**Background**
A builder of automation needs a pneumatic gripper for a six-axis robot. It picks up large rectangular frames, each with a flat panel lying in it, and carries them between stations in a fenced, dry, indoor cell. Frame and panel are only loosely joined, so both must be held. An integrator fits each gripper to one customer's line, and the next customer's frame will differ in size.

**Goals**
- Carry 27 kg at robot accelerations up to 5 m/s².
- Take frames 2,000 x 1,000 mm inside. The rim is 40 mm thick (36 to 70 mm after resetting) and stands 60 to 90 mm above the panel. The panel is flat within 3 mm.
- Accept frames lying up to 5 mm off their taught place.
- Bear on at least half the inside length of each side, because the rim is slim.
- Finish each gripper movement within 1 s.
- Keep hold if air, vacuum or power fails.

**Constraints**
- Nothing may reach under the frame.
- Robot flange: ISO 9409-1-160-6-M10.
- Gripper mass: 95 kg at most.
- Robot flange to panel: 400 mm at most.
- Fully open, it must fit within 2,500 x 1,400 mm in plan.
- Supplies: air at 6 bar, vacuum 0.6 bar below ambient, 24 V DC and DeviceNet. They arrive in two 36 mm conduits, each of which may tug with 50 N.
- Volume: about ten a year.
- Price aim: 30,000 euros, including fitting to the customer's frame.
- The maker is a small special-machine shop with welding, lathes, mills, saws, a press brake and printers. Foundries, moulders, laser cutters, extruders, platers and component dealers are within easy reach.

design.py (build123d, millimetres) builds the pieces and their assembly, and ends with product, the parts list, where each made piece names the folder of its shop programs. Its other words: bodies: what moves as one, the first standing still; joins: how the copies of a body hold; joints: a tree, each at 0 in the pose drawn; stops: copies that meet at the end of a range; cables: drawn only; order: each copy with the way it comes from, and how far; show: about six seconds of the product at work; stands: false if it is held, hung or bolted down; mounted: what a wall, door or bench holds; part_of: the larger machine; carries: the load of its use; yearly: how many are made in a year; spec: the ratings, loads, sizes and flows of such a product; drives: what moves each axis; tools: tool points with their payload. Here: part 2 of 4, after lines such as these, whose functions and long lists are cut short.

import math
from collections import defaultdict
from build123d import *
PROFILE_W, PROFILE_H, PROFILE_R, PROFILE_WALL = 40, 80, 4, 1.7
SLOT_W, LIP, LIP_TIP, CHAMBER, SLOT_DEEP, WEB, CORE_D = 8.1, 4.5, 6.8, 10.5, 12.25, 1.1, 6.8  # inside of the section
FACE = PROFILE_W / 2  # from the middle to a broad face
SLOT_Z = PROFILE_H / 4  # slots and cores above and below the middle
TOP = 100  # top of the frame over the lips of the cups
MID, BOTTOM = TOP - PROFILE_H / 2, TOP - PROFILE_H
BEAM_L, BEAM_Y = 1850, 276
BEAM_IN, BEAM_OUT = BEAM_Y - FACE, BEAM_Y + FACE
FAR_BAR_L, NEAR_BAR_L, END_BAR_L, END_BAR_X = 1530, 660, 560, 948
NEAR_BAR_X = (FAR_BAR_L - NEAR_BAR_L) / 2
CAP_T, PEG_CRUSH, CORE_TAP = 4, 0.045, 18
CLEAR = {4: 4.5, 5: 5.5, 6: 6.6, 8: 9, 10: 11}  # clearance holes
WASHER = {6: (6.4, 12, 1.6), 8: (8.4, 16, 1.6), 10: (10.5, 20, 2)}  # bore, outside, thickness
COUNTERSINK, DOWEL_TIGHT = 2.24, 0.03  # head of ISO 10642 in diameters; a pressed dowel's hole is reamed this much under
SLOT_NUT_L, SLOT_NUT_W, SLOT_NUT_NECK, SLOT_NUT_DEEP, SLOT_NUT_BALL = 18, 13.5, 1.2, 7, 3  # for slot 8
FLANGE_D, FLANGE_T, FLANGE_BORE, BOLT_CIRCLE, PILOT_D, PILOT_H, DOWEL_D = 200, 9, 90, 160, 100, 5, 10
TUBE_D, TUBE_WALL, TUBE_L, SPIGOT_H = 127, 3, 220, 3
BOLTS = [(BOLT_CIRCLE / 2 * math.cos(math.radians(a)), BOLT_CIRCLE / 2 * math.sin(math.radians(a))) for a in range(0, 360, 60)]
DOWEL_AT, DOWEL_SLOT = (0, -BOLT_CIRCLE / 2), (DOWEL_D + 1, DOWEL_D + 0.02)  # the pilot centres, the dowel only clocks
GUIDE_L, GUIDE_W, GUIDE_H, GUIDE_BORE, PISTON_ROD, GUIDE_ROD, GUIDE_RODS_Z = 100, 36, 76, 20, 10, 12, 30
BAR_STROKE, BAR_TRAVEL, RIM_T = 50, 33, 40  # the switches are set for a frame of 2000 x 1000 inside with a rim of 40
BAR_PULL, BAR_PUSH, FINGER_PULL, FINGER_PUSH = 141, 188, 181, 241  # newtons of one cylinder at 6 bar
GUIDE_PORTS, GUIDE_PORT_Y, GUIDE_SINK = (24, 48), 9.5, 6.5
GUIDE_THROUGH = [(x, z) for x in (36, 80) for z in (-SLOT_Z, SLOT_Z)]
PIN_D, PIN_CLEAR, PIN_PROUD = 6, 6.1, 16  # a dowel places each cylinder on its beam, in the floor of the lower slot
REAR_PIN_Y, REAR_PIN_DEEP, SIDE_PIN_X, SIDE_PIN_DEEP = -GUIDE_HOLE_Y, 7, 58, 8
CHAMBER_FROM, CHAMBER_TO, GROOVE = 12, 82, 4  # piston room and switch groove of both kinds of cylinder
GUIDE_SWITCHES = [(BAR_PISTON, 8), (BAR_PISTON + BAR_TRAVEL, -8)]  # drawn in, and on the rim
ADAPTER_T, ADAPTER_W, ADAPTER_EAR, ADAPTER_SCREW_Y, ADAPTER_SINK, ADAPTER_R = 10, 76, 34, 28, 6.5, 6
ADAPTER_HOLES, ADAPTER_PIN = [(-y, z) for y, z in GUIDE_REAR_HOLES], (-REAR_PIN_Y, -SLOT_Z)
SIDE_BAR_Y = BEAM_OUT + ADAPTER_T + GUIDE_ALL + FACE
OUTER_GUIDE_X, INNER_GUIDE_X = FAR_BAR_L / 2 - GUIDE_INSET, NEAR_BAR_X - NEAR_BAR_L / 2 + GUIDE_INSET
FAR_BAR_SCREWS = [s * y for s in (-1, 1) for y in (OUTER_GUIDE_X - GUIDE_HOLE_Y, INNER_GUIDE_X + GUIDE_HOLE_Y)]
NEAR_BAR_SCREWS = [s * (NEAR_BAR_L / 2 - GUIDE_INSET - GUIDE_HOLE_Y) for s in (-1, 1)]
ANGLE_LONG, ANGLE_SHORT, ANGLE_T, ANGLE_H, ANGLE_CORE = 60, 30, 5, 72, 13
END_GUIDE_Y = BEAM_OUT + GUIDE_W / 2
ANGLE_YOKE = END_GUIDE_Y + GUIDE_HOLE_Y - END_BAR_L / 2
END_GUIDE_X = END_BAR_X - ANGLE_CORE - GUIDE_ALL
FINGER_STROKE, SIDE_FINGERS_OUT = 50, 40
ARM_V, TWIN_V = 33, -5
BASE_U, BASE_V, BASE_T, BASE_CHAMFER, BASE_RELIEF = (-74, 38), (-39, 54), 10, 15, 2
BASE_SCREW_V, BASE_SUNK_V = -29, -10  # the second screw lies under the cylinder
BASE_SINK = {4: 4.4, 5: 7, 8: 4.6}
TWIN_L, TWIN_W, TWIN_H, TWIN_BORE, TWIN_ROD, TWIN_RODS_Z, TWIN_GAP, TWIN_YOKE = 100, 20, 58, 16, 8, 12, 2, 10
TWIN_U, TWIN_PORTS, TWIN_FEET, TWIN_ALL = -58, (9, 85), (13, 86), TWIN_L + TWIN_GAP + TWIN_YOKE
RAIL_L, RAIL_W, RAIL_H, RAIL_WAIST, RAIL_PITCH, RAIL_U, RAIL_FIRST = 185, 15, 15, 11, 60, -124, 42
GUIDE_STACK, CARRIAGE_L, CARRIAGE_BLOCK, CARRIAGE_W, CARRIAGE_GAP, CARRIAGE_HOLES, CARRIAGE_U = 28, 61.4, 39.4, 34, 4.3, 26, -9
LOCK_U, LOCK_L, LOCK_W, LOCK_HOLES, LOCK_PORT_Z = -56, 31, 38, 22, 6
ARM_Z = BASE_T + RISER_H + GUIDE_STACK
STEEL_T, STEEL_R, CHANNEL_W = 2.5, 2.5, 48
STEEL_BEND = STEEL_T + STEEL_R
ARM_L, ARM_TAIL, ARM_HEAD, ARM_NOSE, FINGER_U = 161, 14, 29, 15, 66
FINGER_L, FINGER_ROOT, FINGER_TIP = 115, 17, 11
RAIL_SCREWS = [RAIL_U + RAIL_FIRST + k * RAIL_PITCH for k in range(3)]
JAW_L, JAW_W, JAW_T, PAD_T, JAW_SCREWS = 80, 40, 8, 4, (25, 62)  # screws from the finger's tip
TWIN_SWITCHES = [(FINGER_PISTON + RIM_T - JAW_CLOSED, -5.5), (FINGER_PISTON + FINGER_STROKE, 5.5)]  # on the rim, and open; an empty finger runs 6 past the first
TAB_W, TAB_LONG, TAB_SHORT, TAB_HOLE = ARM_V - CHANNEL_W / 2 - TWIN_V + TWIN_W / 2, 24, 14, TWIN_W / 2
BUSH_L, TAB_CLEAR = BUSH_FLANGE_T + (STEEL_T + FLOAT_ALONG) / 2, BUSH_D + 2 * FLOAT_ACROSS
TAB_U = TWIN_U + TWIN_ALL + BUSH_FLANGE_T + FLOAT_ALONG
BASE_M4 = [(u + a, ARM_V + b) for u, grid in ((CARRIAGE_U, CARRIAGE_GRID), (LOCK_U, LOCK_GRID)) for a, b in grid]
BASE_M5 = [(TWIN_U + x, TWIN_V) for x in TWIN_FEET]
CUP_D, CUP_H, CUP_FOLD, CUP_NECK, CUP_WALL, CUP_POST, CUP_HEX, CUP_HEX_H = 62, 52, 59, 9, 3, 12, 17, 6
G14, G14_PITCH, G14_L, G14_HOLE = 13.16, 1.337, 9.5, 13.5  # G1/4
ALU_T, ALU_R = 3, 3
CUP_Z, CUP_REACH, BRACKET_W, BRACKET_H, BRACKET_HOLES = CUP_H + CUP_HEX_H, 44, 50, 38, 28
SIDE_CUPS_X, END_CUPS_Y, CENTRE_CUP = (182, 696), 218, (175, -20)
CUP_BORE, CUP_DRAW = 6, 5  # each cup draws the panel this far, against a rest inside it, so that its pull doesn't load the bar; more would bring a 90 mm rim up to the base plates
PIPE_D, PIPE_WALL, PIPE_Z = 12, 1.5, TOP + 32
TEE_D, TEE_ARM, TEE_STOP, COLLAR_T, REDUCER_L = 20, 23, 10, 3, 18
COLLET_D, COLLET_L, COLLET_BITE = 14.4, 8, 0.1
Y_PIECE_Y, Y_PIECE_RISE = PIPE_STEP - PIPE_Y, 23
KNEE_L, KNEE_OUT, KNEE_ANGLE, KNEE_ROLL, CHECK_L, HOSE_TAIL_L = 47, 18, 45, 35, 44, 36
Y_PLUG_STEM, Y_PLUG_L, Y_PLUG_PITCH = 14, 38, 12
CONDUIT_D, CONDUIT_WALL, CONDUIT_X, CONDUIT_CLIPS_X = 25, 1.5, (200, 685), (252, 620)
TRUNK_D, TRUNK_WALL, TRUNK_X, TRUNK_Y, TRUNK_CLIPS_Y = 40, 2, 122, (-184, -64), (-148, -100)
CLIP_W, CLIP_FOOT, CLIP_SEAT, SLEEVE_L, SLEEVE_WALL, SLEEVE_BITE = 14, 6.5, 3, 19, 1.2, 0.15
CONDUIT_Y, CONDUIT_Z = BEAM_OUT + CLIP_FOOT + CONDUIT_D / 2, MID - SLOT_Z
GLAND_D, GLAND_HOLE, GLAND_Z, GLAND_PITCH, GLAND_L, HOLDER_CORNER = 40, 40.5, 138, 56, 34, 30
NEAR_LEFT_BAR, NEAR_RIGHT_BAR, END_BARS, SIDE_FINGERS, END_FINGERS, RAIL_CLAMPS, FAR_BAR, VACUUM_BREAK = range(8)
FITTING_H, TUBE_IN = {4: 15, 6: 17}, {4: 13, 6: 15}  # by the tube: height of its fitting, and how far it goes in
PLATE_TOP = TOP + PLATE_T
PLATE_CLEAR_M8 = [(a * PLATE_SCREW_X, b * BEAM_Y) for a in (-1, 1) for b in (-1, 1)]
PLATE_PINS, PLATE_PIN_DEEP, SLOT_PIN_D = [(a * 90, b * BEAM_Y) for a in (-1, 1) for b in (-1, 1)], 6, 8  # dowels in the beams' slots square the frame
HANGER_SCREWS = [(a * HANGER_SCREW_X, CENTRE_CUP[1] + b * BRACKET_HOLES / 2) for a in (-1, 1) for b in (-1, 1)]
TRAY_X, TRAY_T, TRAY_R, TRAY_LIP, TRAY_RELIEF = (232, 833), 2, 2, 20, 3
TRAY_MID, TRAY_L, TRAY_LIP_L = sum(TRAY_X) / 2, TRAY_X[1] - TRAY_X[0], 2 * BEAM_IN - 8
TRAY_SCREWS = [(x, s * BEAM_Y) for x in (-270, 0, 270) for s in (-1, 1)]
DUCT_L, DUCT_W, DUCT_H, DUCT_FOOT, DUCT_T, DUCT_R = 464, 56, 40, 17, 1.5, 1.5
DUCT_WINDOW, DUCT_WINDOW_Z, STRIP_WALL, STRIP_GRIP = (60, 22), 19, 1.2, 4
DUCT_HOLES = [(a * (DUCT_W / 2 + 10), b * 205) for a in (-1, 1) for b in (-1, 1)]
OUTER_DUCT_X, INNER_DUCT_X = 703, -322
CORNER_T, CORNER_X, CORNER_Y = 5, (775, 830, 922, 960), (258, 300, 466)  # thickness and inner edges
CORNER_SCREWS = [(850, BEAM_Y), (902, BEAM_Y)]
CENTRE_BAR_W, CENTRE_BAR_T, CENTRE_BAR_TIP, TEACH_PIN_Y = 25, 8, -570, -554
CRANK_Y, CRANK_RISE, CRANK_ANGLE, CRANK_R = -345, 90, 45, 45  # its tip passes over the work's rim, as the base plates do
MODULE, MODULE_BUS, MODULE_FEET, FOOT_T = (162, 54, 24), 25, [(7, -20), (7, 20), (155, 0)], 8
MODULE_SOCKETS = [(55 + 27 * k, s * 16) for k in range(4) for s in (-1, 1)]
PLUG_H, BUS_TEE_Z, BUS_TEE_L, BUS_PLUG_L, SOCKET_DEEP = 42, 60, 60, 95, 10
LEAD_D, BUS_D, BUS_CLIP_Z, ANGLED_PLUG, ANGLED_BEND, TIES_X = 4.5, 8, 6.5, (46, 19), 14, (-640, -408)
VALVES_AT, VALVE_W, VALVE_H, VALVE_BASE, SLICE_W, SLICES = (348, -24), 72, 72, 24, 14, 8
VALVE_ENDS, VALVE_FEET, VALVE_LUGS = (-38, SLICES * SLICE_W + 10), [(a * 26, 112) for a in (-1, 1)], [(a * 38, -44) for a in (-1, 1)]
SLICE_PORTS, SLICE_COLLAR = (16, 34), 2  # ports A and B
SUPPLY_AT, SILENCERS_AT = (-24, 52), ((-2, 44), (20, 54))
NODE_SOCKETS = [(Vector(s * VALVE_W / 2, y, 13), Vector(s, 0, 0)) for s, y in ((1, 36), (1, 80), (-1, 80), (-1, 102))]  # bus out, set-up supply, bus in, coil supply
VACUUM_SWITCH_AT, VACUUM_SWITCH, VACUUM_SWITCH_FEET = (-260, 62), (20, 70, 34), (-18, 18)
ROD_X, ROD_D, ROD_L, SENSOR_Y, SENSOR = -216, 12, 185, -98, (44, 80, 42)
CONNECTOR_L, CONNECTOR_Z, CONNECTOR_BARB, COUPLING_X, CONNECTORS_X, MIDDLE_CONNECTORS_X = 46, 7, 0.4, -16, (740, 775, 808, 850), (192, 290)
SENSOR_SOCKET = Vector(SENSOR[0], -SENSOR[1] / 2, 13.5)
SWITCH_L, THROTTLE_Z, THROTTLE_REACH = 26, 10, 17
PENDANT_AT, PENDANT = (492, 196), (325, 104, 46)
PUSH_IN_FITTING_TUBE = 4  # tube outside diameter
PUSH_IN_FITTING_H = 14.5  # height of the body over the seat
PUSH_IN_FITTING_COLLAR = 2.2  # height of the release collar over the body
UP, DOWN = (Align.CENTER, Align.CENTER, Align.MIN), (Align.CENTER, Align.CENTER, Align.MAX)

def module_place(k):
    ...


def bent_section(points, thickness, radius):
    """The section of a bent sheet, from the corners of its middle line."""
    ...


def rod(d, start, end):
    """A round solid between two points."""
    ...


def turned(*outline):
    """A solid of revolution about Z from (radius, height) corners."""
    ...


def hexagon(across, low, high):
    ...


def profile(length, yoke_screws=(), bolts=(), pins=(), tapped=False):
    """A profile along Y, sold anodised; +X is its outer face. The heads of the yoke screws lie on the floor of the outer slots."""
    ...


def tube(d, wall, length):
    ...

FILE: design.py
def make_push_in_fitting_collar():
    up = (Align.CENTER, Align.CENTER, Align.MIN)
    with BuildPart() as collar:
        with Locations((0, 0, PUSH_IN_FITTING_H - 4.5)):
            Cylinder(PUSH_IN_FITTING_TUBE / 2 + 0.95, 4.5 + PUSH_IN_FITTING_COLLAR, align=up)
        with Locations((0, 0, PUSH_IN_FITTING_H + 1.1)):
            Cylinder(PUSH_IN_FITTING_TUBE / 2 + 2, PUSH_IN_FITTING_COLLAR - 1.1, align=up)
        chamfer(collar.faces().sort_by(Axis.Z)[-1].edges(), 0.3)
        with Locations((0, 0, PUSH_IN_FITTING_H)):
            Cylinder(PUSH_IN_FITTING_TUBE / 2 + 0.1, 20, mode=Mode.SUBTRACT)
    return collar.part


def make_cup_fitting():
    with BuildPart() as fitting:
        add([hexagon(CUP_HEX, -CUP_HEX_H, 0), rod(G14, (0, 0, 0), (0, 0, G14_L)), rod(CUP_POST, (0, 0, 0), (0, 0, -CUP_HEX_H - CUP_NECK))])
        Hole(CUP_BORE / 2)
    return fitting.part


def make_suction_cup():
    neck, pitch = CUP_POST / 2 + CUP_WALL, (CUP_H - CUP_NECK) / 2.6
    outside = [(neck, -CUP_HEX_H), (neck, -CUP_HEX_H - CUP_NECK)]
    for k in range(2):
        z = -CUP_HEX_H - CUP_NECK - k * pitch
        outside += [(CUP_FOLD / 2, z - 0.4 * pitch), (CUP_FOLD / 2, z - 0.65 * pitch), (0.3 * CUP_D, z - pitch)]
    outside += [(CUP_D / 2, -CUP_HEX_H - CUP_H)]
    return turned(*outside, *[(r - CUP_WALL, z) for r, z in reversed(outside)])


def pipe_sockets(*ends):
    """Body and ways of a push-in fitting for 12 mm pipe, from (centre, direction) of each socket."""
    at = lambda centre, way, far: Vector(centre) + Vector(way) * far
    body = [rod(TEE_D, at(c, w, TEE_STOP + 1), at(c, w, TEE_ARM)) for c, w in ends]
    ways = [rod(d, at(c, w, start), at(c, w, TEE_ARM)) for c, w in ends for d, start in ((PIPE_D, TEE_STOP), (COLLET_D, TEE_ARM - COLLET_L))]
    return body, ways


def make_pipe_tee():
    """The run lies along X, the branch points to +Y."""
    body, ways = pipe_sockets(*[((0, 0, 0), way) for way in ((1, 0, 0), (-1, 0, 0), (0, 1, 0))])
    with BuildPart() as tee:
        add([rod(TEE_D - 2, (-TEE_ARM, 0, 0), (TEE_ARM, 0, 0)), rod(TEE_D - 3, (0, 0, 0), (0, TEE_ARM, 0)), *body])
        add([rod(9.5, (-TEE_ARM, 0, 0), (TEE_ARM, 0, 0)), rod(9, (0, 0, 0), (0, TEE_ARM, 0)), *ways], mode=Mode.SUBTRACT)
    return tee.part


def make_y_piece():
    _, ways = pipe_sockets(((0, 0, 0), (0, -1, 0)), ((0, 0, 0), (0, 1, 0)), ((0, 0, Y_PIECE_RISE), (0, 1, 0)))
    with BuildPart() as piece:
        with BuildSketch(Plane.XZ.offset(TEE_STOP)):
            with Locations((0, Y_PIECE_RISE / 2)):
                SlotCenterToCenter(Y_PIECE_RISE, TEE_D + 6, rotation=90)
        extrude(amount=-TEE_STOP - TEE_ARM)
        add(rod(TEE_D, (0, 0, 0), (0, -TEE_ARM, 0)))
        add([rod(9.5, (0, -TEE_ARM, 0), (0, TEE_ARM, 0)), rod(9, (0, 0, 0), (0, 0, Y_PIECE_RISE + 5)), rod(8.5, (0, 0, Y_PIECE_RISE), (0, TEE_ARM, Y_PIECE_RISE)), *ways], mode=Mode.SUBTRACT)
        with GridLocations(TEE_D - 2, 1, 2, 1):  # mounting holes
            Hole(1.6)
    return piece.part


def make_collet():
    """Its four jaws bite on the pipe; pressing its collar, which lies on z = 0, frees them."""
    free, teeth, sleeve, rim = PIPE_D / 2 + 0.1, PIPE_D / 2 - COLLET_BITE, COLLET_D / 2, TEE_D / 2 - 0.5
    with BuildPart() as collet:
        add(turned((teeth, -COLLET_L), (sleeve, -COLLET_L), (sleeve, 0), (rim, 0), (rim, COLLAR_T), (free, COLLAR_T), (free, 3 - COLLET_L), (teeth, 2 - COLLET_L)))
        with Locations((0, 0, -COLLET_L)):
            Box(TEE_D, 1, COLLET_L - 1, align=UP, mode=Mode.SUBTRACT)
            Box(1, TEE_D, COLLET_L - 1, align=UP, mode=Mode.SUBTRACT)
    return collet.part


def make_reducer():
    """Stem 12, socket 8; the stem's tip is the origin."""
    out = TEE_ARM + COLLAR_T - TEE_STOP
    return turned((3, 0), (PIPE_D / 2, 0), (PIPE_D / 2, out + 2), (6.8, out + 2), (6.8, out + REDUCER_L), (4, out + REDUCER_L), (4, out + REDUCER_L - Y_PLUG_STEM), (3, out + REDUCER_L - Y_PLUG_STEM))


def make_y_plug():
    """Stem 8, two sockets 6; the stem's tip is the origin."""
    sockets, fork = (-Y_PLUG_PITCH / 2, Y_PLUG_PITCH / 2), Y_PLUG_L - TUBE_IN[6]
    with BuildPart() as plug:
        Cylinder(8 / 2, Y_PLUG_STEM + 2, align=UP)
        with BuildSketch(Plane.XY.offset(Y_PLUG_STEM + 2)):
            SlotCenterToCenter(Y_PLUG_PITCH, 11)
        extrude(amount=Y_PLUG_L - Y_PLUG_STEM - 2)
        add([rod(5, (0, 0, 0), (0, 0, fork - 2))] + [rod(6, (x, 0, fork), (x, 0, Y_PLUG_L)) for x in sockets], mode=Mode.SUBTRACT)
        with Locations((0, 0, fork + 0.5)):
            Box(Y_PLUG_PITCH + 3, 3, 4, align=DOWN, mode=Mode.SUBTRACT)
    return plug.part


KNEE_WAY = Vector(math.sin(math.radians(KNEE_ANGLE)), 0, math.cos(math.radians(KNEE_ANGLE)))
KNEE_SEAT = Vector(0, 0, KNEE_L) + KNEE_WAY * KNEE_OUT


def make_hose_elbow():
    """Stem 12 along Z from the origin; its G1/4 stud leans toward +X."""
    knee, collar, tip = Vector(0, 0, KNEE_L), hexagon(CUP_HEX, -6, 0), KNEE_SEAT + KNEE_WAY * G14_L
    with BuildPart() as part:
        add([rod(PIPE_D, (0, 0, 0), knee), rod(15, (0, 0, KNEE_L - 22), knee), rod(15, knee, KNEE_SEAT), rod(G14, KNEE_SEAT, tip), Plane(KNEE_SEAT, z_dir=KNEE_WAY) * collar])
        with Locations(knee):
            Sphere(8.5)
        add([rod(8.5, (0, 0, 0), knee + Vector(0, 0, 2)), rod(8, knee - KNEE_WAY * 2, tip)], mode=Mode.SUBTRACT)
    return part.part


def make_check_valve():
    """Lets air out of the ring main and none back; G1/4 at both ends. Its sprung seat isn't drawn"""
    with BuildPart() as valve:
        add([rod(20, (0, 0, 0), (0, 0, CHECK_L)), hexagon(21, 0, 10), hexagon(21, CHECK_L - 10, CHECK_L)])
        add([rod(G14, (0, 0, 0), (0, 0, G14_L + 1)), rod(G14, (0, 0, CHECK_L), (0, 0, CHECK_L - G14_L - 1))], mode=Mode.SUBTRACT)
        Hole(4)
    return valve.part


def make_hose_tail():
    with BuildPart() as tail:
        add([turned((0, -G14_L), (G14 / 2, -G14_L), (G14 / 2, 0), (9, 0), (9, 10), (11, 12), (11, HOSE_TAIL_L), (0, HOSE_TAIL_L)), hexagon(19, 0, 7)])
        Hole(4)
    return tail.part


def make_port_fitting(d):
    """A round push-in fitting, which a key tightens through its bore; seat on z = 0."""
    r, top, stop = d / 2 + 2, FITTING_H[d], FITTING_H[d] - TUBE_IN[d]
    return turned((1.3, -4), (2.5, -4), (2.5, 0), (r, 0), (r, top - 2.2), (r - 1, top - 2.2), (r - 1, top - 1.1), (r, top - 1.1), (r, top), (d / 2, top), (d / 2, stop), (1.3, stop))


def make_screw_plug():
    with BuildPart() as plug:
        add(turned((0, -4), (2.5, -4), (2.5, 0), (4, 0), (4, 3), (0, 3)))
        add(hexagon(2.5, 0.5, 3), mode=Mode.SUBTRACT)
    return plug.part


def make_blanking_plug(d):
    """Its stem stands in a push-in port in place of a tube; the tip is the origin."""
    stem = TUBE_IN[d] + 2
    return turned((0, 0), (d / 2 - 0.4, 0), (d / 2, 0.4), (d / 2, stem), (d / 2 + 1, stem), (d / 2 + 1, stem + 10), (0, stem + 10))


def sleeve(d, wall):
    """Its soft wall stretches over a conduit's cut end, which lies on z = 0."""
    inner, outer = d / 2 - wall, d / 2 + SLEEVE_WALL
    return turned((inner, 0), (d / 2 - SLEEVE_BITE, 0), (d / 2 - SLEEVE_BITE, 1 - SLEEVE_L), (d / 2 + 0.3, -SLEEVE_L), (outer, -SLEEVE_L), (outer, SLEEVE_WALL), (inner + 0.8, SLEEVE_WALL))


def clip(d):
    """Foot on z = 0; the conduit lies along X."""
    axis = CLIP_FOOT + d / 2
    with BuildPart() as part:
        with BuildSketch(Plane.YZ):
            with Locations((0, axis)):
                Circle(d / 2 + 2)
            Rectangle(0.7 * d, axis, align=(Align.CENTER, Align.MIN))
            with Locations((0, axis)):
                Circle(d / 2, mode=Mode.SUBTRACT)
                Rectangle(d - 1.4, d, align=(Align.CENTER, Align.MIN), mode=Mode.SUBTRACT)
            with Locations((0, axis + 0.26 * d)):
                Rectangle(2 * d, d, align=(Align.CENTER, Align.MIN), mode=Mode.SUBTRACT)
        extrude(amount=CLIP_W / 2, both=True)
        with Locations((0, 0, axis)):
            CounterBoreHole(CLEAR[5] / 2, 10.5 / 2, axis - CLIP_SEAT)
    return part.part


def make_conduit_clip():
    return clip(CONDUIT_D)


def make_large_clip():
    return clip(TRUNK_D)


def make_conduit_gland():
    return turned((15, -13), (GLAND_D / 2, -13), (GLAND_D / 2, 0), (25, 0), (25, 8), (23, 8), (23, GLAND_L), (18.2, GLAND_L), (18.2, 4), (15, 4))


def nut(d, across, high, collar=0):
    """collar: the height of a nylon insert."""
    with BuildPart() as part:
        add(hexagon(across, 0, high))
        if collar:
            add(turned((0, high), (0.47 * across, high), (0.4 * across, high + collar), (0, high + collar)))
        Hole(d / 2)
    return part.part


def make_end_cap():
    """The ribs of its pegs, which crush in the cores, are drawn as plain rounds"""
    with BuildPart() as cap:
        with BuildSketch():
            RectangleRounded(PROFILE_W - 0.4, PROFILE_H - 0.4, PROFILE_R)
        extrude(amount=CAP_T)
        with GridLocations(1, 2 * SLOT_Z, 1, 2):
            Cylinder(CORE_D / 2 + PEG_CRUSH, 10, align=DOWN)
    return cap.part


# ---------------------------------------------------------------- bought: valves and electrics
def make_valve_terminal():
    """Base with bus node, and both end plates; the slices stand from y = 0 on."""
    near, far = VALVE_ENDS
    with BuildPart() as body:
        with Locations((0, near)):
            Box(VALVE_W, far - near, VALVE_H, align=(Align.CENTER, Align.MIN, Align.MIN))
        with Locations((0, 0, VALVE_BASE)):
            Box(VALVE_W, SLICES * SLICE_W, VALVE_H, align=(Align.CENTER, Align.MIN, Align.MIN), mode=Mode.SUBTRACT)
        with Locations((0, near)):
            Box(VALVE_W + 14, 14, FOOT_T, align=(Align.CENTER, Align.MAX, Align.MIN))
        with Locations(*VALVE_LUGS):
            Hole(CLEAR[4] / 2)
        holes = [rod(4, (x, y, 0), (x, y, 10)) for x, y in VALVE_FEET] + [rod(12, at, at - way * SOCKET_DEEP) for at, way in NODE_SOCKETS]
        add(holes + [rod(G14, (x, near, z), (x, near + 12, z)) for x, z in (SUPPLY_AT, *SILENCERS_AT)], mode=Mode.SUBTRACT)
    return body.part


def make_valve_slices():
    middles = [(k + 0.5) * SLICE_W for k in range(SLICES)]
    with BuildPart() as part:
        with BuildSketch(Plane.YZ):
            with Locations(*[(y, 0) for y in middles]):
                a, h = SLICE_W / 2, VALVE_H - VALVE_BASE
                Polygon((-a, 0), (a, 0), (a, h - 1), (a - 1, h), (1 - a, h), (-a, h - 1), align=None)
        extrude(amount=VALVE_W / 2, both=True)
        mouths = [Vector(-VALVE_W / 2 - SLICE_COLLAR, y, z) for y in middles for z in SLICE_PORTS]
        add([rod(11, at, at + X * SLICE_COLLAR) for at in mouths])
        add([rod(6, at, at + X * TUBE_IN[6]) for at in mouths], mode=Mode.SUBTRACT)
    return part.part


def block(length, width, height, radius):
    with BuildPart() as part:
        with BuildSketch():
            RectangleRounded(length, width, radius)
        extrude(amount=height)
    return part.part


def make_label_rail():
    """One label for each slice."""
    with BuildPart() as rail:
        add(block(12, SLICES * SLICE_W, 3, 1))
        with Locations((0, 0, 3)):
            with GridLocations(1, SLICE_W, 1, SLICES - 1):
                Box(12, 1.5, 1, align=DOWN, mode=Mode.SUBTRACT)
    return rail.part


def make_silencer():
    return turned((0, -G14_L), (G14 / 2, -G14_L), (G14 / 2, 0), (9, 0), (9, 6), (8.5, 6), (7, 34), (0, 36))


def make_input_module():
    length, width, high = MODULE
    with BuildPart() as module:
        with BuildSketch():
            RectangleRounded(length, width, 6, align=(Align.MIN, Align.CENTER))
        extrude(amount=high)
        chamfer(module.edges().group_by(Axis.Z)[-1], 2)
        add([rod(12, (x, y, high), (x, y, high - 10)) for x, y in [(MODULE_BUS, 0), *MODULE_SOCKETS]], mode=Mode.SUBTRACT)
        with Locations(*[(x, y, FOOT_T) for x, y in MODULE_FEET]):
            Box(16, 16, high, align=UP, mode=Mode.SUBTRACT)
            Hole(CLEAR[4] / 2)
    return module.part


def short_plug(cable_d):
    r = cable_d / 2 + 0.1
    return turned((r, -8), (6, -8), (6, 0), (7.5, 0), (7.5, 12), (6.8, 12), (6.8, 30), (r + 1.6, PLUG_H), (r, PLUG_H))


def make_sensor_plug():
    return short_plug(LEAD_D)


def make_node_plug():
    return short_plug(BUS_D)


def make_socket_cap():
    return turned((0, -8), (6, -8), (6, 0), (7.5, 0), (7.5, 6), (0, 6))


def make_bus_tee():
    with BuildPart() as tee:
        with Locations((0, 0, BUS_TEE_Z)):
            Box(BUS_TEE_L, 26, 26)
        fillet(tee.edges().filter_by(Axis.X), 9)
        add(turned((0, -8), (6, -8), (6, 0), (10, 0), (10, 16), (12, 18), (12, BUS_TEE_Z), (0, BUS_TEE_Z)))
        add([rod(12, (s * BUS_TEE_L / 2, 0, BUS_TEE_Z), (s * (BUS_TEE_L / 2 - 10), 0, BUS_TEE_Z)) for s in (-1, 1)], mode=Mode.SUBTRACT)
    return tee.part


def make_bus_plug():
    r = BUS_D / 2 + 0.1
    return turned((r, -8), (6, -8), (6, 0), (11.5, 0), (11.5, 24), (10.5, 25), (11.5, 26), (11, BUS_PLUG_L - 2), (9, BUS_PLUG_L), (r, BUS_PLUG_L))


def make_switch_connector():
    """Joins the two switches of a cylinder. Its clip, whose split foot snaps under the lips of a slot, is drawn in one with it"""
    a, r, under, tip = CONNECTOR_L / 2, SLOT_W / 2, -LIP - 0.05, -LIP - 3
    with BuildPart() as part:
        add(turned((r - 1.1, 0), (r - 1.1, tip), (r - 0.4, tip), (r + CONNECTOR_BARB, under - 0.5), (r + CONNECTOR_BARB, under), (r, under), (r, 0)))
        Box(2 * SLOT_W, 2, -tip, align=DOWN, rotation=(0, 0, 45), mode=Mode.SUBTRACT)
        Box(2 * SLOT_W, 2, -tip, align=DOWN, rotation=(0, 0, -45), mode=Mode.SUBTRACT)
        Box(12, 12, 4, align=UP)
        add(rod(9, (-a, 0, CONNECTOR_Z), (a, 0, CONNECTOR_Z)))
        add(aim((COUPLING_X, 0, CONNECTOR_Z), X) * make_coupling_nut(), mode=Mode.SUBTRACT)
    return part.part


def make_coupling_nut():
    return tube(12, 2.5, 9)


def make_vacuum_switch():
    a, b, h = VACUUM_SWITCH
    with BuildPart() as switch:
        Box(a, b, h, align=UP)
        fillet(switch.edges().filter_by(Axis.Y).group_by(Axis.Z)[-1], 5)
        add(rod(14, (0, b / 2 - 9, h - 7), (a / 2 + 12, b / 2 - 9, h - 7)))
        holes = [rod(6.2, (a / 2 + 12, b / 2 - 9, h - 7), (a / 2, b / 2 - 9, h - 7)), rod(12, (0, -b / 2, 14), (0, 10 - b / 2, 14))]
        add(holes + [rod(4, (0, y, 0), (0, y, 10)) for y in VACUUM_SWITCH_FEET], mode=Mode.SUBTRACT)
    return switch.part


def make_part_sensor():
    """Looks down; its clamp's eye lies on the Y axis."""
    a, b, h = SENSOR
    with BuildPart() as sensor:
        with Locations((ROD_D + a / 2, 0)):
            Box(a, b, h)
        fillet(sensor.edges().filter_by(Axis.Y), 4)
        with Locations((2, 14)):
            Box(2 * ROD_D, 22, 20)
        add([rod(ROD_D, (0, -b, 0), (0, b, 0)), rod(12, SENSOR_SOCKET, SENSOR_SOCKET + Vector(0, SOCKET_DEEP, 0)), rod(22, (ROD_D + a / 2, 14, -h / 2), (ROD_D + a / 2, 14, 1 - h / 2))], mode=Mode.SUBTRACT)
    return sensor.part


def make_angled_plug():
    reach, high = ANGLED_PLUG
    with BuildPart() as plug:
        add([rod(12, (0, 0, -8), (0, 0, 0)), rod(16, (0, 0, 0), (0, 0, high + 9)), rod(14, (0, 0, high), (reach, 0, high))])
        with BuildLine() as way:
            FilletPolyline((0, 0, -8), (0, 0, high), (reach, 0, high), radius=ANGLED_BEND)
        with BuildSketch(Plane.XY.offset(-8)):
            Circle(LEAD_D / 2 + 0.4)
        sweep(path=way.wire(), mode=Mode.SUBTRACT)
    return plug.part


def make_window_grommet():
    """Its groove takes the duct's wall, which lies between z = 0 and DUCT_T."""
    length, width = DUCT_WINDOW
    with BuildPart() as grommet:
        for grow, low, high in ((4, -1.5, 0), (0, 0, DUCT_T), (4, DUCT_T, DUCT_T + 1.5)):
            with BuildSketch(Plane.XY.offset(low)):
                SlotOverall(length + grow, width + grow)
                SlotOverall(length - 3, width - 3, mode=Mode.SUBTRACT)
            extrude(amount=high - low)
    return grommet.part


def make_edge_strip():
    """It grips the end of a duct, which lies on y = 0, and keeps the cables off the cut edge"""
    a, low, high = DUCT_W / 2 - DUCT_T / 2, DUCT_T + DUCT_R + 1, DUCT_H - DUCT_T / 2
    line = [(-a, low), (-a, high), (a, high), (a, low)]
    outside, groove = bent_section(line, DUCT_T + 2 * STRIP_WALL, DUCT_R - STRIP_WALL), bent_section(line, DUCT_T, DUCT_R)
    with BuildPart() as strip:
        extrude(Plane.XZ.offset(-STRIP_WALL) * outside, amount=STRIP_WALL + STRIP_GRIP, dir=(0, -1, 0))
        extrude(Plane.XZ * groove, amount=STRIP_GRIP, dir=(0, -1, 0), mode=Mode.SUBTRACT)
    return strip.part


def cable_tie(bundle_d, beside_d=0):
    """Drawn tight round what runs along Z, and round a second tube toward +X."""
    rounds = [(0, bundle_d)] + [((bundle_d + beside_d) / 2, beside_d)] * bool(beside_d)
    with BuildPart() as tie:
        for grow, mode in ((1.2, Mode.ADD), (0, Mode.SUBTRACT)):
            with BuildSketch():
                for x, d in rounds:
                    with Locations((x, 0)):
                        Circle(d / 2 + grow)
                if beside_d:
                    (_, a), (x, b) = rounds
                    Polygon((0, -a / 2 - grow), (x, -b / 2 - grow), (x, b / 2 + grow), (0, a / 2 + grow), align=None)
            extrude(amount=2.4, both=True, mode=mode)
        with Locations((-bundle_d / 2 - 3, 0)):
            Box(5, 6, 7)
    return tie.part


def tie_mount(length, width, bundle_d, axis):
    """With its tie, drawn round what runs along X."""
    with BuildPart() as mount:
        Box(length, width, 2, align=UP)
        Box(7, 7, axis, align=UP)
        with Locations((0, 0, axis)):
            Cylinder(bundle_d / 2 + 1.2, 4.8, rotation=(0, 90, 0))
            Cylinder(bundle_d / 2, length, rotation=(0, 90, 0), mode=Mode.SUBTRACT)
    return mount.part


def make_tie_mount():
    return tie_mount(19, 19, 21.6, DUCT_WINDOW_Z)


def make_bus_cable_clip():
    return tie_mount(25, 12, BUS_D + 0.2, BUS_CLIP_Z)


def make_pendant_keys():
    keys = [(x, y, 11, 9) for x in (-122, -108, -94) for y in (-30, -18)] + [(x, y, 13, 9) for x in (-98, 100, 115) for y in (-4, 8, 20)]
    keys += [(x, -24, 15, 6) for x in range(-66, 67, 22)] + [(96, -26, 11, 7), (120, -26, 11, 7), (108, -19, 11, 5), (108, -33, 11, 5)]
    with BuildPart() as mat:
        with Locations((0, -5, PENDANT[2] - 8)):
            Box(262, 66, 2, align=UP)
        for x, y, a, b in keys:
            with Locations((x, y, PENDANT[2] - 7)):
                Box(a, b, 9, align=UP)
    return mat.part


def make_pendant():
    a, b, h = PENDANT
    keys = make_pendant_keys()
    with BuildPart() as case:
        with BuildSketch():
            RectangleRounded(a, b, 40)
        extrude(amount=h)
        fillet(case.edges().group_by(Axis.Z)[-1], 10)
        with Locations((0, 8, h)):  # screen
            Box(160, 40, 3, align=DOWN, mode=Mode.SUBTRACT)
        with Locations((90, 41, h - 12)):
            Box(100, 18, 22, align=UP)
        add(keys, mode=Mode.SUBTRACT)
    return case.part


def make_pendant_button():
    return turned((0, 0), (6, 0), (6, 5), (10, 5), (10, 11), (7, 13), (0, 13))


# ---------------------------------------------------------------- bought: fasteners
CAP_HEAD = {4: 7, 5: 8.5, 6: 10, 8: 13, 10: 16}
BUTTON_HEAD = {4: (7.6, 2.2), 5: (9.5, 2.75), 6: (10.5, 3.3), 8: (14, 4.4)}


def make_cap_screw(d, length):
    r = CAP_HEAD[d] / 2
    with BuildPart() as screw:
        add(turned((0, -length), (d / 2 - 0.5, -length), (d / 2, 0.5 - length), (d / 2, 0), (r, 0), (r, 0.9 * d), (r - 0.1 * d, d), (0, d)))
        add(hexagon(round(0.8 * d), 0.45 * d, d), mode=Mode.SUBTRACT)
    return screw.part


def make_button_screw(d, length):
    across, high = BUTTON_HEAD[d]
    with BuildPart() as screw:
        with BuildSketch(Plane.XZ):
            with BuildLine():
                Polyline((0.42 * d, high), (0, high), (0, -length), (d / 2 - 0.5, -length), (d / 2, 0.5 - length), (d / 2, 0), (across / 2, 0), (across / 2, 0.15 * high))
                RadiusArc((across / 2, 0.15 * high), (0.42 * d, high), -across / 1.6)
            make_face()
        revolve(axis=Axis.Z)
        add(hexagon(0.62 * d, 0.35 * high, high), mode=Mode.SUBTRACT)
    return screw.part


def make_countersunk_screw(d, length):
    r = COUNTERSINK * d / 2
    with BuildPart() as screw:
        add(turned((0, -length), (d / 2 - 0.5, -length), (d / 2, 0.5 - length), (d / 2, d / 2 - r), (r, 0), (0, 0)))
        add(hexagon(0.66 * d, -0.4 * d, 0), mode=Mode.SUBTRACT)
    return screw.part


def make_washer(d):
    bore, outside, thickness = WASHER[d]
    return tube(outside, (outside - bore) / 2, thickness)


def make_dowel(d, length):
    return turned((0, 0), (0.4 * d, 0), (d / 2, 0.1 * d), (d / 2, length - 0.1 * d), (0.4 * d, length), (0, length))


def make_slot_nut(d):
    """Its shoulders bear under the lips on z = 0; the slot runs along X. A sprung ball on the slot's floor keeps it where it is put."""
    side = [(4.35, -SLOT_NUT_DEEP), (SLOT_NUT_W / 2, -4.5), (SLOT_NUT_W / 2, 0), (3.9, 0), (3.9, SLOT_NUT_NECK)]
    with BuildPart() as part:
        with BuildSketch(Plane.YZ):
            Polygon(*side, *[(-a, b) for a, b in reversed(side)], align=None)
        extrude(amount=SLOT_NUT_L / 2, both=True)
        with Locations((SLOT_NUT_L / 2 - 0.75 * SLOT_NUT_BALL, 0, LIP - SLOT_DEEP + SLOT_NUT_BALL / 2)):
            Sphere(SLOT_NUT_BALL / 2)
        Hole(d / 2)
    return part.part


# ---------------------------------------------------------------- where each copy goes, and in which order
X, Y, Z = Vector(1, 0, 0), Vector(0, 1, 0), Vector(0, 0, 1)
WORLD, SIDES = Location(), (-1, 1)
QUADRANTS = [(sx, sy) for sy in SIDES for sx in SIDES]
places, bodies = defaultdict(list), defaultdict(list, frame=[])
joins, joints, stops, drives, tools, cables = [], [], [], [], [], []


def numbers(v):
    return [round(c, 4) + 0.0 for c in Vector(v)]


def point(frame, v):
    return (frame * Pos(v)).position


def heading(frame, v):
    return point(frame, v) - frame.position


def aim(at, way, along=None):
    """A place at a point, with Z along way and X along along."""
    return Location(Plane(Vector(at), x_dir=along, z_dir=way))


def put(piece, place, body="frame"):
    places[piece].append(place)
    bodies[body].append(f"{piece}-{len(places[piece])}")
    return bodies[body][-1]


def screw_size(piece):
    return tuple(map(int, piece.rpartition("M")[2].split("x")))


class Bench:
    """The steps that build one group. Places and directions are given in its frame."""

    def __init__(self, name, frame=WORLD, body="frame"):
        self.name, self.frame, self.body, self.steps, self.nuts = name, frame, body, [], {-1: [], 1: []}

    def step(self, names, way, travel):
        self.steps.append({"put": names, "from": numbers(heading(self.frame, way)), "travel": travel} if self.steps else {"put": names})

    def put(self, piece, spot, body=None):
        return put(piece, self.frame * spot, body or self.body)

    def fit(self, piece, spots, way=Z, travel=40, body=None):
        names = [self.put(piece, spot, body) for spot in spots]
        self.step(names, way, travel)
        return names

    def screw(self, piece, seats, way, body=None, washer=False, path=()):
        d, length = screw_size(piece)
        for name, lift in [(f"Washer M{d}", 0), (piece, WASHER[d][2])] if washer else [(piece, 0)]:
            names = self.fit(name, [aim(Vector(seat) + way * lift, way) for seat in seats], way, length + 2, body)
            if path:
                self.leave_by(*path)
        return names

    def slot_nut(self, d, at, way, profile=None, slot=X):
        """It was slid into the profile beforehand, from the nearer end."""
        owner = profile or self
        along = (point(self.frame, at) - owner.frame.position).dot(heading(owner.frame, slot))
        owner.nuts[-1 if along < 0 else 1].append(self.put(f"Slot nut M{d}", aim(Vector(at) - way * LIP, way, slot)))

    def screw_to_slot(self, piece, faces, way, grip, profile=None, slot=X, **more):
        """Screws through grip into slot nuts."""
        for at in faces:
            self.slot_nut(screw_size(piece)[0], at, way, profile, slot)
        return self.screw(piece, [Vector(at) + way * grip for at in faces], way, **more)

    def leave_by(self, *moves):
        """The last step comes in round a corner."""
        self.steps[-1] = {"put": self.steps[-1]["put"], "path": [numbers(heading(self.frame, move)) for move in moves]}

    def at(self, frame, body):
        """The same steps, given in another frame and for another body."""
        other = Bench(self.name, frame, body)
        other.steps = self.steps
        return other

    def take(self, group, way, travel):
        self.steps.append({"group": group.name, "steps": group.steps})
        self.step(["@" + group.name], way, travel)


# Frame. Every screw without a lock nut is set with medium thread locker, every air thread with sealant.
shop = Bench("gripper")
shop.fit("Main beam", [Location((0, s * BEAM_Y, MID), (0, 0, 90 * s)) for s in SIDES])
for s in SIDES:
    shop.step(shop.nuts[s], X * s, BEAM_L / 2 + SLOT_NUT_L)
middle_plate = Bench("centre plate")
plate, = middle_plate.fit("Centre plate", [Pos(0, 0, PLATE_TOP)])
joins += [[name, plate, "press"] for name in middle_plate.fit("Dowel 8x12", [aim((x, y, TOP + PLATE_PIN_DEEP), -Z) for x, y in PLATE_PINS], -Z, 15)]
shop.take(middle_plate, Z, 40)
shop.screw("Cap screw M8x100", [(x, y, PLATE_TOP) for x, y in PLATE_CLEAR_M8], Z)  # class 8.8, tightened to 20 Nm
shop.fit("Beam sleeve", [Pos(x, y, BOTTOM) for x, y in PLATE_CLEAR_M8], -Z, PROFILE_H + 10)
shop.fit("Beam plate", [Pos(x, y, BOTTOM) for x, y in PLATE_CLEAR_M8], -Z, 15)

# Spacer: fillet-welded, then faced, drilled and plated
ROBOT_FACE = PLATE_TOP + 2 * FLANGE_T + TUBE_L
spacer = Bench("spacer")
foot, = spacer.fit("Spacer flange", [Pos(0, 0, PLATE_TOP)])
neck, = spacer.fit("Spacer tube", [Pos(0, 0, PLATE_TOP + FLANGE_T)])
head, = spacer.fit("Spacer flange", [Location((0, 0, ROBOT_FACE), (0, 180, 0))])
joins += [[neck, foot, "weld"], [neck, head, "weld"]]

joins += [[*spacer.fit("Dowel 10x18", [aim((*DOWEL_AT, PLATE_TOP + FLANGE_T), -Z)], -Z), foot, "press"]]
joins += [[*spacer.fit("Dowel 10x18", [Pos(*DOWEL_AT, ROBOT_FACE - FLANGE_T)]), head, "press"]]
shop.take(spacer, Z, 40)
robot_screws = []
for s in SIDES:
    shop.screw("Cap screw M10x40", [(x, y, PLATE_TOP + FLANGE_T) for x, y in BOLTS if s * x > 0], Z, washer=True, path=(Z * 45, X * (s * 80)))
shop.fit("Washer M10", [aim((x, y, TOP), -Z) for x, y in BOLTS], -Z)
shop.fit("Lock nut M10", [aim((x, y, TOP - WASHER[10][2]), -Z) for x, y in BOLTS], -Z)
for s in SIDES:
    robot_screws += shop.screw("Cap screw M10x25", [(x, y, ROBOT_FACE - FLANGE_T) for x, y in BOLTS if s * x > 0], -Z, washer=True, path=(Z * -30, X * (s * 80)))

# Trays and what stands on them
UNDER, trays = BOTTOM - TRAY_T, {}
for side, name in zip(SIDES, ("Left tray", "Right tray")):
    trays[side], = shop.fit(name, [Pos(side * TRAY_MID, 0, UNDER)], -Z)
    shop.screw_to_slot("Button screw M6x12", [(side * TRAY_MID + x, y, BOTTOM) for x, y in TRAY_SCREWS], -Z, TRAY_T)
shop.fit("Corner plate", [aim((sx * CORNER_SCREWS[0][0], sy * BEAM_Y, BOTTOM - CORNER_T / 2), Z * (sx * sy), X * sx) for sx, sy in QUADRANTS], -Z)
shop.screw_to_slot("Button screw M6x16", [(sx * x, sy * y, BOTTOM) for sx, sy in QUADRANTS for x, y in CORNER_SCREWS], -Z, CORNER_T)
centre_bar, = shop.fit("Centre bar", [Pos(0, 0, BOTTOM)], -Z)
shop.screw_to_slot("Countersunk screw M6x18", [(0, s * BEAM_Y, BOTTOM) for s in SIDES], -Z, CENTRE_BAR_T)
joins += [[*shop.fit("Dowel 8x30", [Pos(0, TEACH_PIN_Y, BOTTOM - CENTRE_BAR_T + CRANK_RISE)]), centre_bar, "press"]]
DUCTS = [(-OUTER_DUCT_X, 180), (INNER_DUCT_X, 0), (OUTER_DUCT_X, 0)]  # each window faces a module
for k, (x, turn) in enumerate(DUCTS):
    duct = Bench(f"duct {k + 1}", Location((x, 0, BOTTOM), (0, 0, turn)))
    hat, = duct.fit("Cable duct", [WORLD])
    for s in SIDES:
        joins += [[*duct.fit("Edge strip", [aim((0, s * DUCT_L / 2, 0), Z, X * s)], Y * s, 10), hat, "press"]]  # pushed on by hand; its springy lips grip the sheet
    duct.fit("Window grommet", [aim((-DUCT_W / 2, 0, DUCT_WINDOW_Z), X, Y)], -X, 10)
    shop.take(duct, Z, 100)
joins += [[name, trays[-1], "glue"] for name in shop.fit("Tie mount", [Pos(x, 0, BOTTOM) for x in TIES_X], Z, 100)]
shop.screw("Button screw M4x10", [(x + a, b, UNDER) for x, _ in DUCTS for a, b in DUCT_HOLES], -Z)
shop.fit("Lock nut M4", [Pos(x + a, b, BOTTOM + DUCT_T) for x, _ in DUCTS for a, b in DUCT_HOLES])

bus_clips = [aim((-640, -BEAM_IN, MID), Y, X), *[Pos(s * 255, -BEAM_IN - 10, TOP) for s in SIDES], Location((515, 26, BOTTOM), (0, 0, 210))]
for spot, carrier in zip(bus_clips, ["Main beam-1"] * 3 + [trays[1]]):
    joins.append([*shop.fit("Bus cable clip", [spot], heading(spot, Z), 20), carrier, "glue"])


def bolt_to_tray(feet):
    shop.screw("Cap screw M4x16", [at + Z * FOOT_T for at in feet], Z)
    shop.fit("Lock nut M4", [aim(at - Z * TRAY_T, -Z) for at in feet], -Z, 10)


shop.fit("Input module", [module_place(k) for k in range(3)], Z, 100)
bolt_to_tray([point(module_place(k), at) for k in range(3) for at in MODULE_FEET])
sockets = [[point(module_place(k), (x, y, MODULE[2])) for x, y in MODULE_SOCKETS] for k in range(3)]
shop.fit("Socket cap", [Pos(sockets[1].pop())])
shop.fit("Sensor plug", [Pos(at) for row in sockets for at in row])
bus_tees = [module_place(k) * Location((MODULE_BUS, 0, MODULE[2]), (0, 0, 90)) for k in range(3)]
shop.fit("Bus tee", bus_tees)
for tee in bus_tees:
    for s in SIDES:
        shop.fit("Bus plug", [tee * aim((s * BUS_TEE_L / 2, 0, BUS_TEE_Z), X * s)], heading(tee, X * s), 12)

valves = Bench("valves", Pos(*VALVES_AT, BOTTOM))
unit = [valves.put("Valve terminal", WORLD), valves.put("Valve label rail", Pos(VALVE_W / 2 - 7, SLICES * SLICE_W / 2, VALVE_H))]
unit += [valves.put("Valve slices", Pos(0, 0, VALVE_BASE))]
unit += [valves.put("Valve override", Pos(x, (k + 0.5) * SLICE_W, VALVE_H)) for k in (3, 4, 6, 7) for x in (-8, 14)]
valves.step(unit, Z, 0)
valves.fit("Supply elbow", [aim((SUPPLY_AT[0], VALVE_ENDS[0], SUPPLY_AT[1]), -Y, -X)], -Y)
valves.fit("Silencer", [aim((x, VALVE_ENDS[0], z), -Y) for x, z in SILENCERS_AT], -Y)
for piece, (at, way) in zip(("Node plug", "Sensor plug") * 2, NODE_SOCKETS):
    valves.fit(piece, [aim(at, way)], way)
slice_mouth = lambda k, port: Vector(-VALVE_W / 2 - SLICE_COLLAR, (k + 0.5) * SLICE_W, VALVE_BASE + SLICE_PORTS[port])
blank, = valves.fit("Blanking plug 6", [aim(slice_mouth(VACUUM_BREAK, 1) + X * TUBE_IN[6], -X)], -X, 20)
joins.append([blank, unit[2], "press"])  # pushed in by hand: the port's collet and seal, which aren't drawn, grip the stem
shop.take(valves, Z, 100)
shop.screw("Button screw M4x10", [point(valves.frame, (x, y, -TRAY_T)) for x, y in VALVE_FEET], -Z)
bolt_to_tray([point(valves.frame, at) for at in VALVE_LUGS])

vacuum_switch = Pos(*VACUUM_SWITCH_AT, BOTTOM)
shop.fit("Vacuum switch", [vacuum_switch], Z, 100)
shop.screw("Button screw M4x10", [point(vacuum_switch, (0, y, -TRAY_T)) for y in VACUUM_SWITCH_FEET], -Z)
shop.fit("Sensor plug", [vacuum_switch * aim((0, -VACUUM_SWITCH[1] / 2, 14), -Y)], -Y, 12)
rod_seat = Vector(ROD_X, -BEAM_IN, MID + SLOT_Z)
shop.slot_nut(8, rod_seat, Y)
shop.fit("Washer M8", [aim(rod_seat, Y)], Y, 15)
sensor_rod, = shop.fit("Sensor rod", [aim(rod_seat + Y * WASHER[8][2], Y)], Y, 18)
part_sensor = Pos(ROD_X, SENSOR_Y, MID + SLOT_Z)
joins += [[*shop.fit("Part sensor", [part_sensor], Y, 30), sensor_rod, "clamp"]]  # the slit and screw of its clamp aren't drawn
angled_plug = part_sensor * aim(SENSOR_SOCKET, -Y, -X)
shop.fit("Angled plug", [angled_plug], -Y, 12)


def fit_cups(bench, spots):
    """spots: where each cup's hexagon seats, and the way its elbow points."""
    for at, way in spots:
        fitting = bench.put("Cup fitting", Pos(at))
        bench.step([fitting, bench.put("Suction cup", Pos(at))], -Z, 20)
        joins.append([*bench.fit("Panel rest", [Pos(at - Z * (CUP_HEX_H + CUP_NECK))], -Z, 60), fitting, "press"])
    bench.fit("Cup elbow", [aim(Vector(at) + Z * ALU_T, Z, way) for at, way in spots], Z, 12)


centre_cups = [Vector(s * CENTRE_CUP[0], CENTRE_CUP[1], CUP_Z) for s in SIDES]
shop.fit("Cup hanger", [aim(at, Z, X * s) for s, at in zip(SIDES, centre_cups)], -Z, 90)
shop.screw("Button screw M6x12", [(x, y, TOP - ALU_T) for x, y in HANGER_SCREWS], -Z)
fit_cups(shop, [(at, Y * -s) for s, at in zip(SIDES, centre_cups)])


def fit_connectors(spots, way):
    plugs = [shop.put("Switch connector", spot) for spot in spots]
    shop.step(plugs + [shop.put("Coupling nut", spot * aim((COUPLING_X, 0, CONNECTOR_Z), X)) for spot in spots], way, 10)
    joins.extend([plug, "Main beam-1" if spot.position.Y < 0 else "Main beam-2", "snap"] for plug, spot in zip(plugs, spots))


for sy in SIDES:
    fit_connectors([aim((sx * x, sy * BEAM_Y, TOP), Z, Y * sy) for sx in SIDES for x in CONNECTORS_X], Z)
    middle = [-MIDDLE_CONNECTORS_X[0], MIDDLE_CONNECTORS_X[0]] + [MIDDLE_CONNECTORS_X[1]] * (sy < 0)
    fit_connectors([aim((x, sy * BEAM_OUT, MID + SLOT_Z), Y * sy, X * -math.copysign(1, x)) for x in middle], Y * sy)

# Bars: name, place (X outward, Y along the bar, origin on its top), piece, length
BARS = {
    "far bar": (Location((0, SIDE_BAR_Y, TOP), (0, 0, 90)), "Far bar", FAR_BAR_L),
    "near left bar": (Location((-NEAR_BAR_X, -SIDE_BAR_Y, TOP), (0, 0, -90)), "Near bar", NEAR_BAR_L),
    "near right bar": (Location((NEAR_BAR_X, -SIDE_BAR_Y, TOP), (0, 0, -90)), "Near bar", NEAR_BAR_L),
    "left end bar": (Location((-END_BAR_X, 0, TOP), (0, 0, 180)), "End bar", END_BAR_L),
    "right end bar": (Location((END_BAR_X, 0, TOP), (0, 0, 0)), "End bar", END_BAR_L),
}
bar_cylinders, ports, switches = defaultdict(list), {}, {}


def corner(sx, sy):
    return ("near " if sy < 0 else "far ") + ("left" if sx < 0 else "right")


def side_bar(sx, sy):
    return "far bar" if sy > 0 else "near left bar" if sx < 0 else "near right bar"


def end_bar(sx):
    return "left end bar" if sx < 0 else "right end bar"


def fit_throttles(bench, key, seats, ways):
    bench.fit("Throttle elbow", [aim(at, Z, way) for at, way in zip(seats, ways)], Z, 8)
    ports[key] = [(bench.body, point(bench.frame, Vector(at) + Z * THROTTLE_Z + way * THROTTLE_REACH), -heading(bench.frame, way)) for at, way in zip(seats, ways)]


def bar_cylinder(key, bar, frame, elbows, switch_side):
    """A guided cylinder with its throttles and switches. elbows and switch_side are directions in the product."""
    kind, sx, sy = key
    bench, own = Bench(f"{corner(sx, sy)} {kind} cylinder", frame), frame.inverse()
    pair = [bench.put("Guided cylinder", WORLD), bench.put("Guided yoke", WORLD, bar)]
    bench.step(pair, Z, 0)
    bar_cylinders[bar].append(pair)
    fit_throttles(bench, key, [(x, GUIDE_PORT_Y, GUIDE_H / 2) for x in GUIDE_PORTS], [heading(own, elbows.normalized())] * 2)
    side = round(heading(own, switch_side).Y)
    names = bench.fit("Cylinder switch", [Pos(x, side * (GUIDE_W - GROOVE) / 2, z) for x, z in GUIDE_SWITCHES], Y * side, 8)
    joins.extend([name, pair[0], "clamp"] for name in names)  # its own small screw, which isn't drawn, wedges it in the groove
    switches[key] = [point(frame, (x - 9, side * GUIDE_W / 2, z)) for x, z in GUIDE_SWITCHES]
    return bench


for sx, sy in QUADRANTS:
    for kind, x in (("outer", OUTER_GUIDE_X), ("inner", INNER_GUIDE_X)):
        bench = bar_cylinder((kind, sx, sy), side_bar(sx, sy), Location((sx * x, sy * (BEAM_OUT + ADAPTER_T), MID), (0, 0, 90 * sy)), X * -sx, X * sx)
        seat = aim((-ADAPTER_T, 0, 0), -X, -Y)
        adapter, = bench.fit("Cylinder adapter", [seat], -X)
        bench.screw("Cap screw M6x12", [point(seat, (a, b, -ADAPTER_SINK)) for a, b in ADAPTER_HOLES], -X)
        joins.append([*bench.fit("Dowel 6x32", [seat * aim((*ADAPTER_PIN, PIN_PROUD), -Z)], -X, 20), adapter, "press"])
        shop.take(bench, Y * sy, 40)
        shop.screw_to_slot("Cap screw M8x20", [(sx * x + s * ADAPTER_SCREW_Y, sy * BEAM_OUT, MID + SLOT_Z) for s in SIDES], Y * sy, ADAPTER_T)
    bench = bar_cylinder(("end", sx, sy), end_bar(sx), Location((sx * END_GUIDE_X, sy * END_GUIDE_Y, MID), (0, 0, 90 - 90 * sx)), Vector(-sx, sy), Y * sy)
    inward = Y * (-sx * sy)
    pin, = bench.fit("Dowel 6x24", [aim(Vector(SIDE_PIN_X, 0, -SLOT_Z) + inward * (GUIDE_W / 2 - SIDE_PIN_DEEP), inward)], inward, 12)
    joins.append([pin, bar_cylinders[end_bar(sx)][-1][0], "press"])
    shop.take(bench, Y * sy, 20)
    shop.screw_to_slot("Cap screw M6x40", [(sx * (END_GUIDE_X + x), sy * BEAM_OUT, MID + z) for x, z in GUIDE_THROUGH], Y * sy, GUIDE_W - GUIDE_SINK)

for name, (frame, piece, length) in BARS.items():
    bench, low = Bench(name, frame, name), MID - TOP
    bar, = bench.fit(piece, [Pos(0, 0, low)])
    for s in SIDES:
        bench.step(bench.nuts[s], Y * s, length / 2)
    if piece == "End bar":
        cups = [(s * END_CUPS_Y, -(X + Y * s).normalized()) for s in SIDES]  # elbows swivelled, so that their tubes have slack for the stroke
    else:
        sides = SIDES if piece == "Far bar" else [math.copysign(1, frame.position.X)]
        along = heading(frame, Y).X
        cups = [((s * x - frame.position.X) * along, Y * (s * along * toward)) for s in sides for x, toward in zip(SIDE_CUPS_X, (1, -1))]
    seats = [Vector(-FACE - CUP_REACH, v, CUP_Z - TOP) for v, _ in cups]
    bench.fit("Cup bracket", [aim(at, Z, -X) for at in seats], -X)
    bench.screw_to_slot("Button screw M6x14", [(-FACE, v + s * BRACKET_HOLES / 2, low + SLOT_Z) for v, _ in cups for s in SIDES], -X, ALU_T, slot=Y)
    fit_cups(bench, [(at, way) for at, (_, way) in zip(seats, cups)])
    for s in SIDES:
        if piece == "End bar":
            bench.fit("End angle", [aim((-ANGLE_CORE, s * length / 2, low), Z * s, X)], Y * s)
            bench.screw("Cap screw M8x20", [(0, s * (length / 2 + ANGLE_T), low + z) for z in (-SLOT_Z, SLOT_Z)], Y * s)
        else:
            joins += [[*bench.fit("End cap", [aim((0, s * length / 2, low), Y * s, X)], Y * s, 15), bar, "press"]]
    shop.take(bench, heading(frame, X), 140)
    if piece == "End bar":
        shop.at(frame, name).screw("Cap screw M6x16", [(ANGLE_T - ANGLE_CORE, s * (length / 2 + ANGLE_YOKE), low + z) for s in SIDES for z in (-SLOT_Z, SLOT_Z)], X, washer=True)
    else:
        stations = FAR_BAR_SCREWS if piece == "Far bar" else NEAR_BAR_SCREWS
        shop.at(frame, name).screw("Cap screw M6x35", [(FACE - SLOT_DEEP, v, low + z) for v in stations for z in (-SLOT_Z, SLOT_Z)], X)
    BARS[name] += (bench,)
    body, yoke = bar_cylinders[name][0]
    joints.append({"name": name, "type": "slide", "on": "frame", "moves": name, "at": numbers(point(frame, (0, 0, low))), "axis": numbers(heading(frame, X)), "range": [0, BAR_STROKE]})
    stops += [{"joint": name, "at": at, "between": [yoke, body]} for at in (0, BAR_STROKE)]
    count = len(bar_cylinders[name])
    drives.append({"joint": name, "by": [body, yoke], "rated": BAR_PULL * count, "peak": BAR_PUSH * count, "speed": 80})


def clamp_unit(name, key, bar, end, out):
    """A finger on the end of a bar, standing so far out. All but its hook is fitted while the bar is still on the bench."""
    station, _, length, profile_bench = BARS[bar]
    hand = round(heading(station, Y).dot(end))
    frame = station * Pos(0, hand * length / 2, 0)
    bench, at = Bench(name + " unit", frame, bar), lambda u, v, w: Vector(u, hand * v, w)
    bench.fit("Left base plate" if hand > 0 else "Right base plate", [WORLD])
    bench.fit("Riser", [Pos(at(CARRIAGE_U, ARM_V, BASE_T))])
    bench.fit("Clamp riser", [Pos(at(LOCK_U, ARM_V, BASE_T))])
    bench.step([bench.put("Carriage", Pos(at(CARRIAGE_U, ARM_V, ARM_Z))), bench.put("Rail", Pos(at(RAIL_U + out, ARM_V, ARM_Z)), name)], Z, 40)
    bench.fit("Rail clamp", [Pos(at(LOCK_U, ARM_V, ARM_Z))], -X, 90)
    bench.screw("Cap screw M4x30", [at(u, v, BASE_SINK[4]) for u, v in BASE_M4], -Z)
    seat = at(LOCK_U - LOCK_L / 2, ARM_V, ARM_Z - GUIDE_STACK + LOCK_PORT_Z)
    bench.step([bench.put(piece, aim(seat, -X)) for piece in ("Air fitting", "Air fitting collar")], -X, 8)

    on_bar, twin = profile_bench.at(frame, bar), Pos(at(TWIN_U, TWIN_V, BASE_T))
    on_bar.take(bench, Z, 40)
    on_bar.screw_to_slot("Button screw M8x16", [at(0, BASE_SUNK_V, 0)], Z, BASE_T - BASE_SINK[8], profile_bench, Y)
    on_bar.screw_to_slot("Cap screw M8x20", [at(0, BASE_SCREW_V, 0)], Z, BASE_T, profile_bench, Y)
    body, yoke = on_bar.put("Twin cylinder", twin), on_bar.put("Twin yoke", Pos(out, 0, 0) * twin, name)
    on_bar.step([body, yoke], Z, 70)
    on_bar.screw("Cap screw M5x10", [at(u, v, BASE_SINK[5]) for u, v in BASE_M5], -Z)
    names = on_bar.fit("Cylinder switch", [twin * Pos(x, y, TWIN_H - GROOVE / 2) for x, y in TWIN_SWITCHES], Z, 8)
    joins.extend([switch, body, "clamp"] for switch in names)  # wedged in the groove by its own screw
    switches[key] = [[(bar, point(frame * twin, (x, y, TWIN_H - GROOVE / 2)), heading(frame, X)) for x in (-3, centre - SWITCH_L / 2)] for centre, y in TWIN_SWITCHES]
    fit_throttles(on_bar, key, [point(twin, (x, 0, TWIN_H)) for x in TWIN_PORTS], [-X, Y * -hand])
    ports[key].append((bar, point(frame, seat - X * (PUSH_IN_FITTING_H + PUSH_IN_FITTING_COLLAR)), heading(frame, X)))

    hook = Bench(name + " hook", frame * Pos(out, 0, 0), name)  # MAG-welded, then plated
    tip = aim(at(FINGER_U, ARM_V, ARM_Z + STEEL_BEND - FINGER_L), X, Z)
    arm, = hook.fit("Arm", [Pos(at(FINGER_U, ARM_V, ARM_Z))])
    finger, = hook.fit("Finger", [tip], -Z)
    tab, = hook.fit("Drive tab", [aim(at(TAB_U, TWIN_V - TAB_HOLE, BASE_T + TWIN_H / 2), X, Y * hand)], Y * -hand)
    joins.extend([[finger, arm, "weld"], [tab, arm, "weld"], [tab, finger, "weld"]])
    strip, = hook.fit("Jaw strip", [tip], -X)
    hook.screw("Button screw M5x10", [point(tip, (x, 0, STEEL_T)) for x in JAW_SCREWS], X)
    pad, = hook.fit("Jaw pad", [tip * Pos(JAW_L / 2, 0, -JAW_T - PAD_T)], -X)
    joins.append([pad, strip, "glue"])

    on_frame, coupling = shop.at(hook.frame, name), at(TWIN_U + TWIN_ALL, TWIN_V, BASE_T + TWIN_H / 2)
    on_frame.fit("Coupling bush", [aim(coupling, X)], X, 10)
    on_frame.take(hook, X, 200)
    on_frame.screw("Button screw M5x8", [at(u, ARM_V, ARM_Z + STEEL_T) for u in RAIL_SCREWS], Z)
    on_frame.fit("Coupling bush", [aim(coupling + X * (2 * BUSH_L), -X)], X, 30)
    on_frame.screw("Cap screw M5x14", [coupling + X * (2 * BUSH_L)], X)

    travel = [-out, FINGER_STROKE - out]
    joints.append({"name": name, "type": "slide", "on": bar, "moves": name, "at": numbers(point(frame, at(CARRIAGE_U, ARM_V, ARM_Z - RAIL_H / 2))), "axis": numbers(heading(frame, X)), "range": travel})
    stops.extend({"joint": name, "at": end, "between": [yoke, body]} for end in travel)
    drives.append({"joint": name, "by": [body, yoke], "rated": FINGER_PULL, "peak": FINGER_PUSH, "speed": 70, "brake": True})
    tools.append({"on": pad, "at": numbers(point(hook.frame * tip, (JAW_L / 2, 0, -JAW_T - PAD_T))), "payload_kg": 3})
    return name


side_fingers = [clamp_unit(corner(sx, sy) + " side finger", ("side finger", sx, sy), side_bar(sx, sy), X * sx, SIDE_FINGERS_OUT) for sx, sy in QUADRANTS]
side_fingers += [clamp_unit("middle finger", ("middle finger", 1, -1), "near right bar", -X, SIDE_FINGERS_OUT)]
end_fingers = [clamp_unit(corner(sx, sy) + " end finger", ("end finger", sx, sy), end_bar(sx), Y * sy, 0) for sx, sy in QUADRANTS]


def fit_sleeves(piece, conduit, start, end):
    for at, way in ((start, (start - end).normalized()), (end, (end - start).normalized())):
        joins.append([*shop.fit(piece, [aim(at, way)], way, SLEEVE_L + 1), conduit, "press"])


# Conduits
for sy in SIDES:
    feet = [(sx * x, sy * BEAM_OUT, CONDUIT_Z) for sx in SIDES for x in CONDUIT_CLIPS_X]
    clips = shop.fit("Conduit clip", [aim(at, Y * sy, X) for at in feet], Y * sy, 10)
    shop.screw_to_slot("Button screw M5x12", feet, Y * sy, CLIP_SEAT, path=(Y * (sy * 45), Z * 120))
    conduits = shop.fit("Long conduit", [aim((sx * CONDUIT_X[0], sy * CONDUIT_Y, CONDUIT_Z), X * sx) for sx in SIDES], Y * sy, 21)
    joins += [[conduits[k // 2], name, "snap"] for k, name in enumerate(clips)]
    for sx, conduit in zip(SIDES, conduits):
        fit_sleeves("Conduit sleeve", conduit, *[Vector(sx * x, sy * CONDUIT_Y, CONDUIT_Z) for x in CONDUIT_X])
